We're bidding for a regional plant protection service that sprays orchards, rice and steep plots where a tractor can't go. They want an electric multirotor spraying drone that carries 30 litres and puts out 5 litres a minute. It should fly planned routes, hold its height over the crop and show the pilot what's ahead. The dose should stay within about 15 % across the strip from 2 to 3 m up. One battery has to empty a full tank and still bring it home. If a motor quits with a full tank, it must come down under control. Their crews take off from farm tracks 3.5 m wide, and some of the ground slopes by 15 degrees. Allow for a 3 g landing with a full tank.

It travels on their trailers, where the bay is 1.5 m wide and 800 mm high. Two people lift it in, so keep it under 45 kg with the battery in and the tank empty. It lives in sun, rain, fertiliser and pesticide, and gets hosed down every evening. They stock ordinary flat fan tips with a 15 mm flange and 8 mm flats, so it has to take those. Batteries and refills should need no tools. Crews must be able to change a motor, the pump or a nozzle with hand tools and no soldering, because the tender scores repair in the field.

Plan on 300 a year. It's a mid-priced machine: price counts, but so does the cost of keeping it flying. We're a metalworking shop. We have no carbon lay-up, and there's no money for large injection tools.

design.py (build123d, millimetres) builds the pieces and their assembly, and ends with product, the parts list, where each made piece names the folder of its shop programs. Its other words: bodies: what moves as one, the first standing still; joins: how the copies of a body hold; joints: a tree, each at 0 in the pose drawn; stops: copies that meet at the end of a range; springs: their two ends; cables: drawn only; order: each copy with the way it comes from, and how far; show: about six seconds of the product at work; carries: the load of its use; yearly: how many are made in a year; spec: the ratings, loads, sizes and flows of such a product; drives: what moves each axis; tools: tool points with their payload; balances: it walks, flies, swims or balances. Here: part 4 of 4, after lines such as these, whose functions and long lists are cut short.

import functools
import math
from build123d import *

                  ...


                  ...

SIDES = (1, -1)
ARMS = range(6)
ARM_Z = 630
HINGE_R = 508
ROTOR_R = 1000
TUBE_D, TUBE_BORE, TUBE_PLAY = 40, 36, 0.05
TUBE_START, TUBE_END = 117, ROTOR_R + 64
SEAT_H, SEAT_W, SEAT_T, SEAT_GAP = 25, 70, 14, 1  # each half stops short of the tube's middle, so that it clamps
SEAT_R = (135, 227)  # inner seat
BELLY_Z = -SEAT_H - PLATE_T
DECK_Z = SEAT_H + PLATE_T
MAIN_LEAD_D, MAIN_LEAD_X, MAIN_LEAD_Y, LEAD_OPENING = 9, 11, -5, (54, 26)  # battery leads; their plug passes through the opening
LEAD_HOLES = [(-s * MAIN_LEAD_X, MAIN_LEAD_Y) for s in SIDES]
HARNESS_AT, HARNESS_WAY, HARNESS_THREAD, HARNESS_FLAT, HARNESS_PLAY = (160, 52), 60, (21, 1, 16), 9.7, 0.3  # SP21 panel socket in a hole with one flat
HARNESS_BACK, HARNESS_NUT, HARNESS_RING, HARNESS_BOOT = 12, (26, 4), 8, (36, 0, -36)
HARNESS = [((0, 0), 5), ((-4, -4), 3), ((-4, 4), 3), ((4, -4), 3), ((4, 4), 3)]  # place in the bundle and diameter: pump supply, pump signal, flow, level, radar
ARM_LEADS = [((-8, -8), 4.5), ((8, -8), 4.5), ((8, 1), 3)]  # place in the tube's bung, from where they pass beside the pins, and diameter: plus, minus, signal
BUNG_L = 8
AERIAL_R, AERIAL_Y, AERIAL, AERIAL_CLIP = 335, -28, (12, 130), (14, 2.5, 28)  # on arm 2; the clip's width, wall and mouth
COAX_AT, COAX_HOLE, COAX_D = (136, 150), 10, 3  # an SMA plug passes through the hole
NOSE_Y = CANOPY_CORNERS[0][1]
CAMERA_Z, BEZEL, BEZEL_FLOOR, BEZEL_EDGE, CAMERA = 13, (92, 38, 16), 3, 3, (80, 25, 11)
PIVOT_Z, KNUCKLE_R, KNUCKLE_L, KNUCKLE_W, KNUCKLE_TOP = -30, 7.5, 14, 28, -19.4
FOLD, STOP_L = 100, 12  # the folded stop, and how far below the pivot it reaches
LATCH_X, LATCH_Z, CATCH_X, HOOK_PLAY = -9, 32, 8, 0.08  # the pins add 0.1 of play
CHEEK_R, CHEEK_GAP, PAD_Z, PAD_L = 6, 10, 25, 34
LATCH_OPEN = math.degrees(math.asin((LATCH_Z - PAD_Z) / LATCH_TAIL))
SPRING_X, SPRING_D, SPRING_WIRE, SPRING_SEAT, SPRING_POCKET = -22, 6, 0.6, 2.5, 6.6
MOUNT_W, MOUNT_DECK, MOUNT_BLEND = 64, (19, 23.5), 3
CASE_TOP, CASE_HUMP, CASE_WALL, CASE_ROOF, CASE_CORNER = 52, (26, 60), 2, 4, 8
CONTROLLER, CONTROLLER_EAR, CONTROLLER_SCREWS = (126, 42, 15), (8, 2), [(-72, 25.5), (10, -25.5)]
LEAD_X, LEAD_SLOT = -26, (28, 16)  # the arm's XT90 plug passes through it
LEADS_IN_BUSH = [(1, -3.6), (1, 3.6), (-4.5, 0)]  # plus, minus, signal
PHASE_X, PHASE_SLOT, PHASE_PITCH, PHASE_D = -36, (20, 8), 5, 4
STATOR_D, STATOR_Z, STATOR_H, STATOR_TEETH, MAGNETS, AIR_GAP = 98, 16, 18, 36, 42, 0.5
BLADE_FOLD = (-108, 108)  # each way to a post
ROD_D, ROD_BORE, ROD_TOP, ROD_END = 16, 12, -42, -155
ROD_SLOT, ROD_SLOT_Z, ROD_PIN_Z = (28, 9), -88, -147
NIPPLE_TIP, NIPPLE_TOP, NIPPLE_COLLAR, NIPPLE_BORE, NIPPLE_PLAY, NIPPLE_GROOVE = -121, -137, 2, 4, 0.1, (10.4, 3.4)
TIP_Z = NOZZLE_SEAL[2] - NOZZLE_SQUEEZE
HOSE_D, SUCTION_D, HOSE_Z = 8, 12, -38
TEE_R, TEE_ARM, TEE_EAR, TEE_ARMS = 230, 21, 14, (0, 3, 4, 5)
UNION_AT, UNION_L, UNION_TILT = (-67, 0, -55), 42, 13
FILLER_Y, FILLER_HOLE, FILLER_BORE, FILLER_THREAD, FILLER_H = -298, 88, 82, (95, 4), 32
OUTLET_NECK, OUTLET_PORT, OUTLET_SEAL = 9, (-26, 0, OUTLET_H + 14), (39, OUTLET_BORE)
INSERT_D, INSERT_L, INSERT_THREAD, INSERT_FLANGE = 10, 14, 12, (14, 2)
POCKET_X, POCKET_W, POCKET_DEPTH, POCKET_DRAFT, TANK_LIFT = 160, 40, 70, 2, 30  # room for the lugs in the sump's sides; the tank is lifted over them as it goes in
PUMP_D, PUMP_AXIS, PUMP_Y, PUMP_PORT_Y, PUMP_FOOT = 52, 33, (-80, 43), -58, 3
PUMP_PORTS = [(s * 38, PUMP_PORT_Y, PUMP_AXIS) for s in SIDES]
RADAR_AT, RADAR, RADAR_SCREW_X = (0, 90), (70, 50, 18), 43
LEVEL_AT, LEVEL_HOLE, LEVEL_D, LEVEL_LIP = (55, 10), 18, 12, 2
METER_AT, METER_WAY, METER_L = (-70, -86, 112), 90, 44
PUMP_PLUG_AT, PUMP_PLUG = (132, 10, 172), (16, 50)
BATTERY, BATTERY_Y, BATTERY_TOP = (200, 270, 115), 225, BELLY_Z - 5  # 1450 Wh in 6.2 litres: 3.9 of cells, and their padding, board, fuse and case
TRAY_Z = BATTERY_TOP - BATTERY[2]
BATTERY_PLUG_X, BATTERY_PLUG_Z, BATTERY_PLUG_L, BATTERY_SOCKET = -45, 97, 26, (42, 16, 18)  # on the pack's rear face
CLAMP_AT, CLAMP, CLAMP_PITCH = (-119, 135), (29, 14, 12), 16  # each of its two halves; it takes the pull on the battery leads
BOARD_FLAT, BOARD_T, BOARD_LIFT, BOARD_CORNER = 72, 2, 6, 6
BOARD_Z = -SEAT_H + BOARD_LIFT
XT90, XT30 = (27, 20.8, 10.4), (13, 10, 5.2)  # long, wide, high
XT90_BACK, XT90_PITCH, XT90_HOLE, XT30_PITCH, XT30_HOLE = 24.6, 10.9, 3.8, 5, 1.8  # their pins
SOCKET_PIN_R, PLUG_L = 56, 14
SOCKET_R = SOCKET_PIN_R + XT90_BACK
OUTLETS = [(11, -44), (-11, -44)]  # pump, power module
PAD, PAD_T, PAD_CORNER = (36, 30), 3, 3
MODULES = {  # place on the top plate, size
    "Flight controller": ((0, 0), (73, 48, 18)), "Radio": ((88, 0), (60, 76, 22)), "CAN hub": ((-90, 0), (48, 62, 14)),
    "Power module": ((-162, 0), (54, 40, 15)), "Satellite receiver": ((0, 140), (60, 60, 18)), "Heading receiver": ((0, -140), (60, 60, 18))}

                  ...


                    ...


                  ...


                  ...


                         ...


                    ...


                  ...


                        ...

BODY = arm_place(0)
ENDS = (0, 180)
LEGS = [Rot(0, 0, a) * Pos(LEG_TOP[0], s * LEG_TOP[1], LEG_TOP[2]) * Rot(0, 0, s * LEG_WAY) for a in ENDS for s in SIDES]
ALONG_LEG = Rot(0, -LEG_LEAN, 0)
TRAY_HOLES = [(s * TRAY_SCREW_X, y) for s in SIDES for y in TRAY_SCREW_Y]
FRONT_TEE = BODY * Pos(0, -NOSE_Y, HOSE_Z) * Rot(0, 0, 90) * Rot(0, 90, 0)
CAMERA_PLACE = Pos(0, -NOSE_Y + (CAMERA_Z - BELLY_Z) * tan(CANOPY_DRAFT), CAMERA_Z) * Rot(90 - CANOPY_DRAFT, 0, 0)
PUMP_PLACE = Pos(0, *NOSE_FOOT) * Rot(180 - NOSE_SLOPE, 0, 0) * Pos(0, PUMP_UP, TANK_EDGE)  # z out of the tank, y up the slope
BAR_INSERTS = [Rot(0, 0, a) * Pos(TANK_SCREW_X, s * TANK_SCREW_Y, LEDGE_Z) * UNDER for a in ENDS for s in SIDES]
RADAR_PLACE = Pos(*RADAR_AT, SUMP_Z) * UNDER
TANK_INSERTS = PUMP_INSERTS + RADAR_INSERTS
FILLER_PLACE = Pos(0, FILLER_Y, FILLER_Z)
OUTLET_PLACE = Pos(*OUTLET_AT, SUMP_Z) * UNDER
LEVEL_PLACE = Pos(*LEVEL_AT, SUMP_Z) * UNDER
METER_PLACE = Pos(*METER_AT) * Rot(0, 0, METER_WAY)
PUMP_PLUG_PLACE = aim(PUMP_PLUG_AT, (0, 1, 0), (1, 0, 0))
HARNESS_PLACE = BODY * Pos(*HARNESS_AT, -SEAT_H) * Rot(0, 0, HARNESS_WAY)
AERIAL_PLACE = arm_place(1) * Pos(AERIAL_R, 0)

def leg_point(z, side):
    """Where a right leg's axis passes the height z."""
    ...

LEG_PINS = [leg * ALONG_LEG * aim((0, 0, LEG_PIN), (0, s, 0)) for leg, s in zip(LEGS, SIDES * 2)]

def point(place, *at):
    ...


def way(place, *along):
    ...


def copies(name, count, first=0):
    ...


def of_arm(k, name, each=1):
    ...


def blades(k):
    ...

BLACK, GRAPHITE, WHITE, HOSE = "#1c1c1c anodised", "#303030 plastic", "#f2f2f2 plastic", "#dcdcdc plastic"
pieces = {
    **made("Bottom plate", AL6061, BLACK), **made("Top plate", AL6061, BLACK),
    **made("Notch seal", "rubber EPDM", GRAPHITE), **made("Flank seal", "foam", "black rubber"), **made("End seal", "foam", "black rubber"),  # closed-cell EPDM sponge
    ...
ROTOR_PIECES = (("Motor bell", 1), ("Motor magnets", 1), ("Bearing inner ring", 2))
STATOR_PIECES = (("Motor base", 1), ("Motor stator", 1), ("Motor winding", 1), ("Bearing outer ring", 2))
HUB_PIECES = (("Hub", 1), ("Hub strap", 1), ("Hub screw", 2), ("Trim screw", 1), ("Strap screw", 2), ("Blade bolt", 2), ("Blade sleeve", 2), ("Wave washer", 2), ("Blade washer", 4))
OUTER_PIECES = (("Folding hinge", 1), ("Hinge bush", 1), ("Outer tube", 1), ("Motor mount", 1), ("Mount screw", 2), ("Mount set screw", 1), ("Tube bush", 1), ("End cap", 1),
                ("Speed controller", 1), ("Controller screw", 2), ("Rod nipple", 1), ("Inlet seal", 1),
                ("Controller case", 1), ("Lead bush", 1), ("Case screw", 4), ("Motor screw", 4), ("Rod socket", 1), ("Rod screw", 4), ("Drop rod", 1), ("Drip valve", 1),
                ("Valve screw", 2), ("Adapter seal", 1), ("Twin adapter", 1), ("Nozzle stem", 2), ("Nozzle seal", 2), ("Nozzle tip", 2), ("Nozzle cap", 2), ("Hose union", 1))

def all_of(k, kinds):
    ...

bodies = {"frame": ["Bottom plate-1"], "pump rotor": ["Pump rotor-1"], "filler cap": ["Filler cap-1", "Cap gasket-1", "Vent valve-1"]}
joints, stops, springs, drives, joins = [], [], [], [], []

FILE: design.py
for k in ARMS:
    n, hinge, sideways = k + 1, hinge_place(k), way(arm_place(k), 0, 1, 0)
    catch = of_arm(k, "Hinge pin", 2)[1]
    on_folding_half = [*of_arm(k, "Hinge screw", 4)[2:], of_arm(k, "Hinge set screw", 2)[1], catch, of_arm(k, "Hinge clip", 2)[1]]
    bodies |= {f"arm {n}": all_of(k, OUTER_PIECES + STATOR_PIECES) + on_folding_half, f"latch {n}": [f"Latch-{n}"],
               f"rotor {n}": all_of(k, ROTOR_PIECES + HUB_PIECES)}
    joints += [{"name": f"latch {n}", "type": "hinge", "on": "frame", "moves": f"latch {n}", "at": point(hinge, LATCH_X, 0, LATCH_Z), "axis": way(hinge, 0, -1, 0),
                "range": [0, round(LATCH_OPEN, 1)]},
               {"name": f"fold {n}", "type": "hinge", "on": "frame", "moves": f"arm {n}", "at": point(hinge, 0, 0, PIVOT_Z), "axis": sideways, "range": [0, FOLD],
                "after": {f"latch {n}": round(LATCH_OPEN, 1)}, "holds_by": [f"Latch-{n}", catch]},
               {"name": f"rotor {n}", "type": "hinge", "on": f"arm {n}", "moves": f"rotor {n}", "at": point(hub_place(k), 0, 0, 0), "axis": [0, 0, 1]}]
    stops += [{"joint": f"fold {n}", "at": at, "between": [f"Folding hinge-{n}", f"Fixed hinge-{n}"]} for at in (0, FOLD)]
    stops += [{"joint": f"latch {n}", "at": round(LATCH_OPEN, 1), "between": [f"Latch-{n}", f"Fixed hinge-{n}"]}]
    springs += [{"copy": f"Latch spring-{n}", "from": ["frame", point(hinge, SPRING_X, 0, PAD_Z - SPRING_SEAT)], "to": [f"latch {n}", point(hinge, SPRING_X, 0, LATCH_Z + SPRING_SEAT)]}]
    drives += [{"joint": f"rotor {n}", "by": [f"Motor stator-{n}", f"Motor magnets-{n}"], "rated": 4, "peak": 8, "speed": 4400 * 6}]  # 0.095 N m an ampere; 105 N of thrust take 3.7 N m, 211 N take 7.4
    for blade, bush, end, letter, washer in zip(blades(k), of_arm(k, "Blade bush", 2), ENDS, "ab", of_arm(k, "Blade washer", 4)[2:]):
        bodies[f"blade {n}{letter}"] = [blade, bush]
        joints += [{"name": f"blade {n}{letter}", "type": "hinge", "on": f"rotor {n}", "moves": f"blade {n}{letter}", "at": point(blade_place(k, end), 0, 0, 0),
                    "axis": [0, 0, -1 if k % 2 else 1], "range": list(BLADE_FOLD), "holds_by": [washer, blade]}]
    joins += [[half, f"Inner tube-{n}", "clamp"] for half in all_of(k, (("Arm saddle", 2), ("Arm cap", 2), ("Fixed hinge", 1)))]
    joins += [[f"{a}-{n}", f"{b}-{n}", how] for a, b, how in (
        ("Folding hinge", "Outer tube", "clamp"), ("Motor mount", "Outer tube", "clamp"), ("Arm collar", "Inner tube", "press"), ("End cap", "Outer tube", "press"),
        ("Hinge bush", "Folding hinge", "press"), ("Tube bush", "Motor mount", "press"), ("Tube bung", "Inner tube", "press"), ("Drop rod", "Rod socket", "glue"),
        ("Lead bush", "Controller case", "press"), ("Arm plug", "Arm socket", "press"))]
    joins += [[f"Notch seal-{n}", "Top plate-1", "glue"]]
    joins += [[cap, stem, "snap"] for cap, stem in zip(of_arm(k, "Nozzle cap", 2), of_arm(k, "Nozzle stem", 2))]  # the bayonet's detent
    joins += [[stem, f"Twin adapter-{n}", "weld"] for stem in of_arm(k, "Nozzle stem", 2)]  # a servo spin welder drives each stem by its lugs, and stops it with them in the plane of the branches
    joins += [[f"Arm socket-{n}", "Distribution board-1", "solder"]]
joints += [{"name": "pump", "type": "hinge", "on": "frame", "moves": "pump rotor", "at": point(PUMP_PLACE, 0, 0, INSERT_FLANGE[1] + PUMP_AXIS), "axis": way(PUMP_PLACE, 0, 1, 0)},
           {"name": "filler cap", "type": "screw", "on": "frame", "moves": "filler cap", "at": point(FILLER_PLACE, 0, 0, 0), "axis": [0, 0, 1], "pitch": FILLER_THREAD[1],
            "range": [0, 360 * 3], "comes_out": True}]
drives += [{"joint": "pump", "by": ["Pump-1", "Pump rotor-1"], "rated": 0.12, "peak": 0.2, "speed": 3500 * 6}]  # 44 W at the shaft from 60 W
joins += [[f"Tank bar-{n}", f"Skid-{n}", "weld"] for n in (1, 2)]  # TIG; the frame is then heat-treated to T6
joins += [[f"Tank lug-{j + 1}", f"Tank bar-{j // 2 + 1}", "weld"] for j in range(len(BAR_INSERTS))]  # TIG, in a jig, on both faces; the upper bead is dressed flush
joins += [[f"Leg socket-{j + 1}", f"Skid-{j // 2 + 1}", "glue"] for j in range(len(LEGS))]  # epoxy, on the masked ends of the legs
joins += [["Tank-1", insert, "overmould"] for insert in copies("Ledge insert", len(BAR_INSERTS))]
joins += [[seal, "Bottom plate-1", "glue"] for seal in copies("Flank seal", 4) + copies("End seal", 2)]
joins += [[copy, "Tank-1", "weld"] for copy in ["Filler neck-1", "Outlet neck-1", *copies("Tank insert", len(TANK_INSERTS))]]  # spin welds
joins += [["Level grommet-1", "Tank-1", "press"], ["Level switch-1", "Level grommet-1", "press"], ["Battery plug-1", "Battery-1", "press"], ["Cap gasket-1", "Filler cap-1", "snap"],
          ["Vent valve-1", "Filler cap-1", "press"], ["Strainer-1", "Filler neck-1", "rests"]]
joins += [join for n in range(1, 5) for join in ([f"Canopy block-{n}", "Canopy-1", "glue"], [f"Block insert-{n}", f"Canopy block-{n}", "press"])]
joins += [[nut, "Battery tray-1", "press"] for nut in copies("Tray nut", len(TRAY_HOLES))]
joins += [join for n in (1, 2) for join in ([f"Outlet socket-{n}", "Distribution board-1", "solder"], [f"Outlet plug-{n}", f"Outlet socket-{n}", "press"])]
joins += [["Battery strap-1", "Battery-1", "tie"], ["Battery strap-1", "Battery tray-1", "tie"]]
GROMMETS = ["Grommet-1", "Aerial grommet-1"]
joins += [[copy, "Bottom plate-1", "press"] for copy in GROMMETS]
joins += [["Link aerial-1", "Inner tube-2", "clamp"]]
joins += [[f"Damper pad-{n + 1}", other, "glue"] for n, name in enumerate(MODULES) for other in ("Top plate-1", f"{name}-1")]

UP, DOWN = [0, 0, 1], [0, 0, -1]


def put(what, source=None, travel=60):
    return {"put": [what] if isinstance(what, str) else what, **({"from": source, "travel": travel} if source else {})}


def group(name, steps, source, travel=100):
    return [{"group": name, "steps": steps}, put(f"@{name}", source, travel)]


def arm_steps(k):
    n, arm = k + 1, arm_place(k)
    out, inward, left, right = way(arm, 1, 0, 0), way(arm, -1, 0, 0), way(arm, 0, 1, 0), way(arm, 0, -1, 0)
    motor = [put(f"Controller case-{n}"), put(f"Lead bush-{n}", DOWN), put(all_of(k, STATOR_PIECES + ROTOR_PIECES), UP), put(of_arm(k, "Motor screw", 4), DOWN)]
    pins = of_arm(k, "Hinge pin", 2)
    rod = [put(f"Rod socket-{n}"), put(f"Drop rod-{n}", DOWN), put(f"Rod nipple-{n}", DOWN), put(f"Inlet seal-{n}", DOWN), put(f"Drip valve-{n}", DOWN),
           put(f"Adapter seal-{n}", DOWN), put(f"Twin adapter-{n}", DOWN)]
    for i, s in enumerate(SIDES):
        along = way(tip_place(k, s), 0, 0, 1)
        stem, seal, tip, cap = (of_arm(k, f"Nozzle {name}", 2)[i] for name in ("stem", "seal", "tip", "cap"))
        mouth = way(tip_place(k, s), 0, 0, -1)
        rod += [put(stem, along, 30), *group(cap.lower(), [put(cap), put(tip, mouth, 30), put(seal, mouth, 30)], along, 30)]
        rod[-1]["turn"] = {"at": point(tip_place(k, s), 0, 0, 0), "axis": along, "angle": 90}
    rod += [put(screw, source) for screw, source in zip(of_arm(k, "Valve screw", 2), (out, inward))]
    tongue = [put(f"Folding hinge-{n}"), put(f"Hinge bush-{n}", left), *[put(washer, source) for washer, source in zip(of_arm(k, "Friction washer", 2), (left, right))]]
    return [put(f"Fixed hinge-{n}"), *group(f"tongue {n}", tongue, out), put(f"Pivot screw-{n}", left), put(f"Pivot spring-{n}", right), put(f"Pivot nut-{n}", right),
            put(pins[1], left), put(f"Latch spring-{n}", UP), put(f"Latch-{n}", UP), put(pins[0], left), put(of_arm(k, "Hinge clip", 2), UP),
            put(f"Inner tube-{n}", inward, 80), put(f"Outer tube-{n}", out, 80), put(of_arm(k, "Hinge set screw", 2), UP), put(of_arm(k, "Hinge screw", 4), left),
            *[put("Link aerial-1", inward, 240)] * (k == 1), put(f"Arm collar-{n}", inward, 220),
            put(f"Motor mount-{n}", out, 180), put(f"Mount set screw-{n}", DOWN), put(of_arm(k, "Mount screw", 2), right), put(f"End cap-{n}", out),
            # The controller comes with its plugs on: they are dropped through the slot and the tubes, and the split bush and bung are closed round the leads.
            put(f"Tube bush-{n}", UP), put(f"Speed controller-{n}", UP), put(of_arm(k, "Controller screw", 2), UP), put(f"Tube bung-{n}", inward),
            *group(f"motor {n}", motor, UP), put(of_arm(k, "Case screw", 4), DOWN),
            *group(f"rod {n}", rod, DOWN), put(of_arm(k, "Rod screw", 4), DOWN)]


def propeller_steps(k):
    """Both blades come from one matched pair. The propeller is balanced before it goes on its motor."""
    washers = of_arm(k, "Blade washer", 4)
    return [put(f"Hub-{k + 1}"), put(of_arm(k, "Blade sleeve", 2), UP), put(of_arm(k, "Wave washer", 2), UP), put(washers[:2], UP),
            *[put([blade, bush], UP) for blade, bush in zip(blades(k), of_arm(k, "Blade bush", 2))], put(washers[2:], UP),
            put(f"Hub strap-{k + 1}", UP), put(of_arm(k, "Blade bolt", 2), UP), put(f"Trim screw-{k + 1}", UP)]


def skid_steps(i):
    steps = [put(f"Skid-{i + 1}"), put(f"Tank bar-{i + 1}", way(Rot(0, 0, ENDS[i]), -0.5, 0, -0.866), 150), put(copies("Tank lug", 2, 2 * i), way(Rot(0, 0, ENDS[i]), -1, 0, 0))]
    for j in (2 * i, 2 * i + 1):
        steps += [put(f"Leg socket-{j + 1}", way(LEGS[j] * ALONG_LEG, 0, 0, 1), 70), put(f"Leg bolt-{j + 1}", way(LEG_PINS[j], 0, 0, 1)), put(f"Leg nut-{j + 1}", way(LEG_PINS[j], 0, 0, -1))]
    return steps


def seat_steps(k):
    """The pins drop through caps, tube and saddles into the bottom plate, and line them up before the saddles' screws and the bolts are tightened."""
    return [put(of_arm(k, "Arm cap", 2), UP), put(of_arm(k, "Seat pin", 2), UP), put(of_arm(k, "Seat bolt", 4), UP), put(of_arm(k, "Collar screw", 4), way(arm_place(k), 1, 0, 0), 20)]


def screws_in(name, places, first=0):
    return [put(copy, way(place, 0, 0, 1), 40) for copy, place in zip(copies(name, len(places), first), places)]


tank_steps = [put("Tank-1"), put(copies("Ledge insert", len(BAR_INSERTS)), DOWN), put("Filler neck-1", UP), put("Outlet neck-1", DOWN), *screws_in("Tank insert", TANK_INSERTS),
              put("Outlet seal-1", DOWN), put("Outlet filter-1", DOWN), put("Level grommet-1", DOWN), put("Level switch-1", DOWN),
              put(["Pump-1", "Pump rotor-1"], way(PUMP_PLACE, 0, 0, 1)), put("Radar-1", DOWN), *screws_in("Pump screw", TANK_INSERTS)]
canopy_steps = [put("Canopy-1"), *[step for n in range(1, 5) for step in group(f"block {n}", [put(f"Canopy block-{n}"), put(f"Block insert-{n}", DOWN)], DOWN)],
                *group("camera", [put("Camera bezel-1"), put(["Camera-1", "Camera lens-1"], way(CAMERA_PLACE, 0, 0, 1))], way(CAMERA_PLACE, 0, 0, 1)),
                put(copies("Camera screw", 2), way(CAMERA_PLACE, 0, 0, -1))]
order = [put("Bottom plate-1"), put(copies("Arm saddle", 12), UP), put(copies("Saddle screw", 24), DOWN),
         put("Tank socket-1", UP), put("Socket nut-1", DOWN), put(copies("Board spacer", 4), UP),
         # The board comes with its leads and the battery plug on. The plug drops through the belly, and the split grommet and the clamp's halves close round the leads.
         *group("board", [put("Distribution board-1"), put(copies("Arm socket", 6) + copies("Outlet socket", 2), UP)], UP), put(copies("Board screw", 4), UP),
         put(copies("Board nut", 4), DOWN), put("Grommet-1", DOWN), put("Clamp screw-1", UP), put("Lead clamp-1", DOWN), put("Lead clamp-2", DOWN), put("Clamp nut-1", DOWN),
         put(copies("Hose tee", 4), DOWN), put(copies("Tee screw", 4), UP), put(copies("Tee nut", 4), DOWN),
         *[step for i, a in enumerate(ENDS) for step in group(f"skid {i + 1}", skid_steps(i), way(Rot(0, 0, a), 1, 0, 0), 200)], put(copies("Socket screw", 8), DOWN),
         put(copies("Flank seal", 4) + copies("End seal", 2), DOWN),
         *group("tray", [put("Battery tray-1"), put(copies("Tray nut", len(TRAY_HOLES)), DOWN)], DOWN), put(copies("Tray screw", len(TRAY_HOLES)), UP),
         *[step for k in ARMS  # each arm is bolted down before the next one comes
           for step in (*group(f"whole arm {k + 1}", arm_steps(k), UP), *seat_steps(k))],
         *[put(f"Arm plug-{k + 1}", way(arm_place(k), 1, 0, 0), 15) for k in ARMS], put(copies("Outlet plug", 2), UP),
         put("Top plate-1", UP), put(copies("Deck screw", 24), UP), put(copies("Socket screw", 8, 8), UP), put(copies("Notch seal", 6), UP),
         put(copies("Damper pad", len(MODULES)), UP), put([f"{name}-1" for name in MODULES], UP), put("Aerial grommet-1", DOWN),
         *group("canopy", canopy_steps, UP, 150), put(copies("Canopy screw", 4), DOWN),
         {"group": "tank", "steps": tank_steps}, {"put": ["@tank"], "path": [[0, 0, TANK_LIFT], [0, -600, 0]]},
         put(copies("Tank washer", 4), DOWN), put(copies("Tank screw", 4), DOWN), put("Tank plug-1", DOWN, 20),  # the tank brings its harness
         put("Strainer-1", UP, 70), *group("cap", [put("Filler cap-1"), put("Cap gasket-1", DOWN), put("Vent valve-1", DOWN)], UP, 40),
         put([*copies("Hose union", 6), "Feed tee-1", "Flow meter-1", "Pump plug-1"], DOWN),  # these hang in their hoses and leads
         *[step for k in ARMS for step in (*group(f"propeller {k + 1}", propeller_steps(k), UP), put(all_of(k, (("Hub screw", 2), ("Strap screw", 2))), UP))],
         put("Battery-1", [0, 1, 0], BATTERY[1] + 20), {"put": ["Battery strap-1"], "in_place": "tied"}, put("Battery plug-1", [0, 1, 0], 20)]

# Rails
#   51.8 V (42 to 58.8), 160 A in loaded hover, 480 A for seconds: battery, its 400 A fuse, switch and anti-spark plug, two 6 AWG leads, distribution board.
#     The battery's switch and plug cut every drive; the remote disarms them through the flight controller.
#   51.8 V, 27 A in hover, 80 A peak, six times: XT90 socket, two 12 AWG leads in the tubes, speed controller, three phase leads, motor.
#   51.8 V, 2 A, fused 5 A: XT30 socket, tank socket and plug, two-core cable in the tank harness, pump plug, pump with its own controller.
#     The pump runs only while the flight controller sends pulses down its signal lead; the flow meter trims their width, and the level switch ends them.
#   51.8 V, 0.5 A, fused 2 A: XT30 socket, power module. It bears 120 V, and the board's surge diode clamps at 97.
#   12 V, 3 A from the power module: CAN hub, and from there radio with its fan, camera with its lamps, radar.
#   5 V, 3 A, twice, from two converters in the power module: the flight controller's two inputs, and from there both satellite receivers, flow meter, level switch.
# The fuse in the pack guards the main leads. It carries full thrust, 1.2 times its rating, for minutes.
# Signals: CAN from the hub to each speed controller; pump speed, flow pulses, tank level and radar in the tank harness; video to the radio.
# The tank plug's twelve poles: pump supply 2, pump speed 1, flow 1, level 1, 5 V and its return 2, radar 4, screen 1.
# The radio's main port feeds the dipole under arm 2 through a coaxial lead; its two stubs stand upright under the canopy.
# The heading comes from the line between the two receivers, 280 apart, so no compass lies in the field of the main current.
# The phase leads' bullet plugs, the small signal plugs, the ties and the braided sleeve over the leads at each fold are left undrawn
cables = []


def run(d, finish, *legs):
    """A cable or hose through legs of (body, place, points); each point is where it passes and the way it heads."""
    cables.append({"d": d, "finish": finish, "through": [[body, point(place, *at), way(place, *Vector(heading).normalized())] for body, place, points in legs for at, heading in points]})


X, Y, Z, BACK_X, BACK_Y, BACK_Z = (1, 0, 0), (0, 1, 0), (0, 0, 1), (-1, 0, 0), (0, -1, 0), (0, 0, -1)
RED_LEAD, BLACK_LEAD, SIGNAL = "#c01818 plastic", "black rubber", "#555555 plastic"
WORLD = Location()
PLUG_Z = BOARD_Z + BOARD_T + XT90[2] / 2
HUB_SIDE, HUB_PORT_Z = MODULES["CAN hub"][1][1] / 2, DECK_Z + PAD_T + 7
for k in ARMS:
    arm, pod, outer = arm_place(k), pod_place(k), f"arm {k + 1}"
    plus, minus = ([("frame", arm, [((SOCKET_R + PLUG_L, s * XT90_PITCH / 2, PLUG_Z), X)])] for s in (-1, 1))
    side = 1 if k in (0, 1, 2) else -1
    port = (MODULES["CAN hub"][0][0] + 14 - 14 * (k % 3), side * HUB_SIDE, HUB_PORT_Z)
    drop = (-40 + (12, 6, 0)[k % 3 if side > 0 else 2 - k % 3], side * (52 + 8 * (k % 3)), 16)
    toward = (Vector(cos(60 * k), sin(60 * k)) * (BOARD_FLAT + 25) - Vector(drop[:2])).normalized()
    from_hub = [("frame", BODY, [(port, (0, side, 0)), ((port[0] + 20, drop[1], HUB_PORT_Z), X), (drop, (0.3, 0, -1)), (Vector(drop[:2]) + 16 * toward + (3, 0, 2), toward)])]
    for (in_bung, d), finish, (x_up, y), z, start in zip(ARM_LEADS, (RED_LEAD, BLACK_LEAD, SIGNAL), LEADS_IN_BUSH, (-5, -5, 1), (plus, minus, from_hub)):
        waves = [(170 + 40 * i, (10, -8)[i % 2]) for i in range(8)]  # 35 mm of slack; the fold takes 27
        slack = [*[((x, *in_bung), X) for x in (TUBE_START - 1, TUBE_START + BUNG_L + 1)],
                 *[((x, in_bung[0] if x < SEAT_R[1] + 40 else y, z + wave), X) for x, wave in (*waves, (HINGE_R - 20, -4))]]
        run(d, finish, *start, ("frame", arm, slack),
            (outer, pod, [((HINGE_R - ROTOR_R + 20, y, z - 4), X), ((LEAD_X - 30, y, z), X), *[((LEAD_X + x_up, y, up), Z) for up in (TUBE_BORE / 2 - 2, MOUNT_DECK[1])]]))
    for y in (-PHASE_PITCH, 0, PHASE_PITCH):
        run(PHASE_D, BLACK_LEAD, (outer, pod, [((PHASE_X, y, MOUNT_DECK[1] + CONTROLLER[2]), Z), ((PHASE_X, y, CASE_TOP + STATOR_Z - 4), Z)]))
    union = pod * Pos(UNION_AT) * Rot(0, UNION_TILT, 0)
    if k in TEE_ARMS:
        feed = [("frame", tee_place(k), [((TEE_ARM, 0, 0), X)])]
    else:  # the rear arms are fed from the side tees, round the rear legs
        s = 1 if k == 1 else -1
        feed = [("frame", BODY, [((s * TEE_R, TEE_ARM, HOSE_Z), Y), ((s * 186, 135, HOSE_Z), (-s * 0.5, 1, 0)), ((s * 152, 215, HOSE_Z), Y)])]
    run(HOSE_D, HOSE, *feed, ("frame", arm, [((350, 0, -36), X), ((HINGE_R - 40, 0, -47), X)]), (outer, arm, [((HINGE_R + 40, 0, -47), X), ((820, 0, -39), X)]),
        (outer, union, [((-UNION_L / 2, 0, 0), X)]))
    run(HOSE_D, HOSE, (outer, union, [((UNION_L / 2, 0, 0), X)]), (outer, pod, [((-ROD_D / 2, 0, ROD_SLOT_Z + 1), (0.7, 0, -0.8)), ((0, 0, ROD_SLOT_Z - 20), BACK_Z), ((0, 0, NIPPLE_TIP), BACK_Z)]))
for s, slant, flank in ((-1, 4, 3), (1, 5, 0)):  # the hose that runs round the body
    run(HOSE_D, HOSE, ("frame", BODY, [((s * TEE_ARM, -NOSE_Y, HOSE_Z), (s, 0, 0))]), ("frame", tee_place(slant), [((0, -s * TEE_ARM, 0), (0, s, 0))]))
    run(HOSE_D, HOSE, ("frame", tee_place(slant), [((0, s * TEE_ARM, 0), (0, s, 0))]), ("frame", arm_place(slant + s * 0.45), [((NOSE_Y, 0, HOSE_Z), (0, s, 0))]),
        ("frame", tee_place(flank), [((0, -s * TEE_ARM, 0), (0, s, 0))]))
pump = PUMP_PLACE * Pos(0, 0, INSERT_FLANGE[1])
run(SUCTION_D, HOSE, ("frame", OUTLET_PLACE, [(OUTLET_PORT, BACK_X)]), ("frame", WORLD, [((-70, -38, 116), (-0.1, -1, -0.3))]),
    ("frame", METER_PLACE, [((METER_L / 2, 0, 0), BACK_X)]))
run(SUCTION_D, HOSE, ("frame", METER_PLACE, [((-METER_L / 2, 0, 0), BACK_X)]), ("frame", WORLD, [((-80, -146, 128), (-0.3, -0.6, 0.75))]),
    ("frame", pump, [(PUMP_PORTS[1], X)]))
run(HOSE_D, HOSE, ("frame", pump, [(PUMP_PORTS[0], X)]),
    ("frame", WORLD, [((118, -222, 262), (0, -0.3, 1)), ((84, -226, 370), (-0.3, 0.15, 1)), ((66, -208, 450), (-0.4, 0, 1)), ((18, -215, 500), (-0.5, 0, 1))]),
    ("frame", FRONT_TEE, [((TEE_ARM, 0, 0), BACK_X)]))
CLAMP_Z, PLUG_BACK = BELLY_Z - CLAMP[2], BATTERY_Y + BATTERY[1] / 2 + BATTERY_PLUG_L
for (x, y), finish, s, turn in zip(LEAD_HOLES, (RED_LEAD, BLACK_LEAD), (-1, 1), (((-45, -5, -60), BACK_X), ((-20, 12, -60), (-1, 0.3, 0)))):
    lane, pole = CLAMP_AT[0] + s * CLAMP_PITCH / 2, BATTERY_PLUG_X - x  # they run along the tray's side, and a free loop reaches the pack's rear face
    run(MAIN_LEAD_D, finish, ("frame", BODY, [
        ((x, y, BOARD_Z), BACK_Z), ((x, y, BELLY_Z - 3), BACK_Z), turn, ((lane, 70, CLAMP_Z - 5), Y), *[((lane, CLAMP_AT[1] + end * CLAMP[1], CLAMP_Z), Y) for end in (-1, 1)],
        ((lane, PLUG_BACK, CLAMP_Z - 5), Y), (((lane + pole) / 2, PLUG_BACK + (pole - lane) / 2, CLAMP_Z - 8), X), ((pole, PLUG_BACK, TRAY_Z + BATTERY_PLUG_Z), BACK_Y)]))


def port(name, x, side):
    """A socket on a module's long side, and the way out of it."""
    (mx, my), (long, wide, high) = MODULES[name]
    return (mx + x, my + side * wide / 2, DECK_Z + PAD_T + high / 2), (0, side, 0)


def into(name, x, side):
    return port(name, x, side)[0], (0, -side, 0)


OUTLET_TOP = BOARD_Z + BOARD_T + 16
for pin, finish in ((XT30_PITCH / 2, RED_LEAD), (-XT30_PITCH / 2, BLACK_LEAD)):
    run(2.5, finish, ("frame", BODY, [((OUTLETS[1][0] + pin, OUTLETS[1][1], OUTLET_TOP), Z), ((-36, -80 + pin, 38), (-1, -0.4, 0.3)), ((-110, -78 + pin, 40), BACK_X), into("Power module", 14 + pin, -1)]))
run(4, SIGNAL, ("frame", BODY, [port("Power module", 0, -1), ((-115, -86, 46), X), ((-45, -72, 48), (1, 0.4, 0)), into("Flight controller", -14, -1)]))  # 5 V
run(4, SIGNAL, ("frame", BODY, [port("Power module", -14, -1), ((-120, -95, 47), X), ((-70, -72, 56), (0.6, 1, 0)), ((-58, -32, 52), (0.2, 1, -0.3)), ((-36.5, -14, HUB_PORT_Z), X)]))  # the second 5 V
run(4, SIGNAL, ("frame", BODY, [((-135, 0, HUB_PORT_Z), X), ((-114, 0, HUB_PORT_Z), X)]))  # 12 V, to the hub

run(3, RED_LEAD, ("frame", BODY, [((-66, 24, HUB_PORT_Z), X), ((-25, 31, 47), X), ((25, 31, 47), X), ((58, 28, 44), X)]))  # 12 V, hub to radio
run(3, RED_LEAD, ("frame", BODY, [((-66, -22, HUB_PORT_Z), X), ((-50, -45, 36), (0.2, -1, -0.3)), ((-42, -84, 14), (0.4, -1, -0.3)), ((-8, -140, 12), (0.2, -1, 0))]),
    ("frame", BODY * CAMERA_PLACE, [((-2.5, 0, -15), Z), ((-2.5, 0, BEZEL_FLOOR), Z)]))  # 12 V, hub to camera
run(4, SIGNAL, ("frame", BODY, [port("Satellite receiver", 0, -1), into("Flight controller", 0, 1)]))
run(4, SIGNAL, ("frame", BODY, [port("Heading receiver", 0, 1), into("Flight controller", 0, -1)]))
run(4, SIGNAL, ("frame", BODY, [((-66, 0, HUB_PORT_Z), X), ((-36.5, 0, HUB_PORT_Z), X)]))  # CAN
run(4, SIGNAL, ("frame", BODY, [((36.5, 0, HUB_PORT_Z), X), ((58, 0, HUB_PORT_Z), X)]))  # remote control
run(4, SIGNAL, ("frame", BODY * CAMERA_PLACE, [((2, 0, BEZEL_FLOOR), BACK_Z), ((2, 0, -15), BACK_Z)]),
    ("frame", BODY, [((34, -105, 10), Y), ((40, -72, 30), (0.3, 0.3, 1)), ((70, -62, 46), (1, 0.3, 0)), into("Radio", 0, -1)]))  # video
run(COAX_D, BLACK_LEAD, ("frame", BODY, [port("Radio", 14, 1), ((122, 105, 42), (0.3, 1, 0)), ((*COAX_AT, 10), BACK_Z), ((*COAX_AT, BELLY_Z - 3), BACK_Z), ((160, 185, -52), (0.4, 1, 0))]),
    ("frame", AERIAL_PLACE, [((-45, AERIAL_Y, -36), (1, 0, 0.3)), ((-AERIAL[0] / 2, AERIAL_Y, -26), X)]))  # the link aerial's lead
SOCKET_AT, DOWN_LEG = Vector(HARNESS_AT), leg_point(0, 1) - leg_point(ARM_Z, 1)
to_socket = [(SOCKET_AT + (-53, -2, 10), X), (SOCKET_AT + (-20, 0, 10), X), (SOCKET_AT + (0, 0, HARNESS_BACK - SEAT_H), BACK_Z)]
down_the_leg = [*[(leg_point(z, 1) + (12, 20, 0), DOWN_LEG) for z in (515, 440, 345)], ((290, 225, 275), (-0.2, -1, -1)), ((235, 160, 225), (-1, -0.6, -0.7)), ((150, 110, 168), (-1, -0.6, -0.5))]
for (shift, d), (start, end) in zip(HARNESS, (  # leads inside the body to the tank socket, and the tank harness from its plug, strapped down the right rear leg
        ([((*OUTLETS[0], OUTLET_TOP), Z), ((32, -25, 15), (1, 1, 0))], [("frame", PUMP_PLUG_PLACE, [((2, 0, PUMP_PLUG[1] / 2), BACK_Z)])]),  # the pump's supply
        ([port("Flight controller", 14, -1), ((24, -60, 30), (0.6, -0.2, -1)), ((48, -40, 14), (0.6, 1, 0))],  # the pump's speed signal
         [("frame", PUMP_PLUG_PLACE, [((-3, 0, PUMP_PLUG[1] / 2), BACK_Z)])]),
        ([port("Flight controller", -14, 1), ((0, 72, 20), (1, 0.2, -1)), ((40, 62, 12), X)],  # flow meter
         [("frame", WORLD, [((80, -20, 157), (-0.5, -1, 0)), ((0, -64, 150), (-1, -0.3, -0.4))]), ("frame", METER_PLACE, [((0, -11, 0), Y)])]),
        ([port("Flight controller", 14, 1), ((26, 66, 20), (1, 0.2, -1)), ((60, 56, 12), X)], [("frame", LEVEL_PLACE, [((7, 0, LEVEL_LIP + 8), BACK_X)])]),  # level switch
        ([((-114, 14, HUB_PORT_Z), BACK_X), ((-128, 50, 46), Y), ((-70, 88, 44), X), ((-30, 86, 18), (1, -0.1, -0.6)), ((40, 70, 12), X)],  # radar
         [("frame", RADAR_PLACE, [((RADAR[0] / 2, -14, 9), BACK_X)])]))):
    run(d, BLACK_LEAD, ("frame", BODY, start), ("frame", Pos(*shift) * BODY, to_socket))
    run(d, BLACK_LEAD, ("frame", HARNESS_PLACE * Pos(0, *shift), [(HARNESS_BOOT, X)]), ("frame", Pos(*shift), down_the_leg), *end)
run(6, BLACK_LEAD, ("frame", PUMP_PLUG_PLACE, [((0, 0, -PUMP_PLUG[1] / 2), BACK_Z)]), ("frame", WORLD, [((85, -120, 166), (-0.3, -1, 0.3))]),
    ("frame", pump, [((PUMP_D / 2, -16, PUMP_AXIS), BACK_X)]))  # the pump's own lead

every = lambda joint, value: {f"{joint} {k + 1}": value for k in ARMS}
spin = lambda turns: {**{f"rotor {k + 1}": (-1) ** k * 360 * turns for k in ARMS}, "pump": 360 * turns}
stowed = lambda angle: {f"blade {k + 1}{letter}": (-1) ** k * s * angle for k in ARMS for letter, s in zip("ab", SIDES)}

product = {
    "name": "Six-rotor crop spraying drone, 30 litres",
    "yearly": 300,
    "pieces": pieces, "bodies": bodies, "joins": joins, "joints": joints, "stops": stops, "springs": springs, "drives": drives, "cables": cables, "order": order,
    "balances": True,
    "tools": [{"on": "Tank-1", "at": [0, -5, 300], "payload_kg": 30}],
    "carries": [{"on": ["Tank-1"], "newtons": 300}],
    "show": [{"light": True, "move": spin(5), "seconds": 2.5, "steady": True},
             {"move": {**stowed(80), **every("latch", round(LATCH_OPEN, 1))}, "seconds": 1}, {"move": every("fold", FOLD), "seconds": 1.2},
             {"move": every("fold", 0), "seconds": 1.2}, {"move": {**stowed(0), **every("latch", 0)}, "seconds": 1}],
    "spec": {"grams": 33000,
             "size": [None, None, 800], "volts": 51.8, "watts": 8400,
             "loads": [{"on": "Hub-1", "newtons": 216, "way": UP}, {"in": "Twin adapter-1", "bar": 3.5}],
             "flows": [{"of": "water", "bar": 0, "in": point(FILLER_PLACE, 0, 0, FILLER_H - 5), "out": point(OUTLET_PLACE * Pos(OUTLET_PORT), 2, 0, 0), "bore": 4},
                       {"of": "water", "bar": 3.5, "in": point(valve_place(0), 0, 0, NIPPLE_TIP - 2), "out": point(tip_place(0, 1), 0, 0, TIP_Z + 8), "bore": 0.6}]},
}
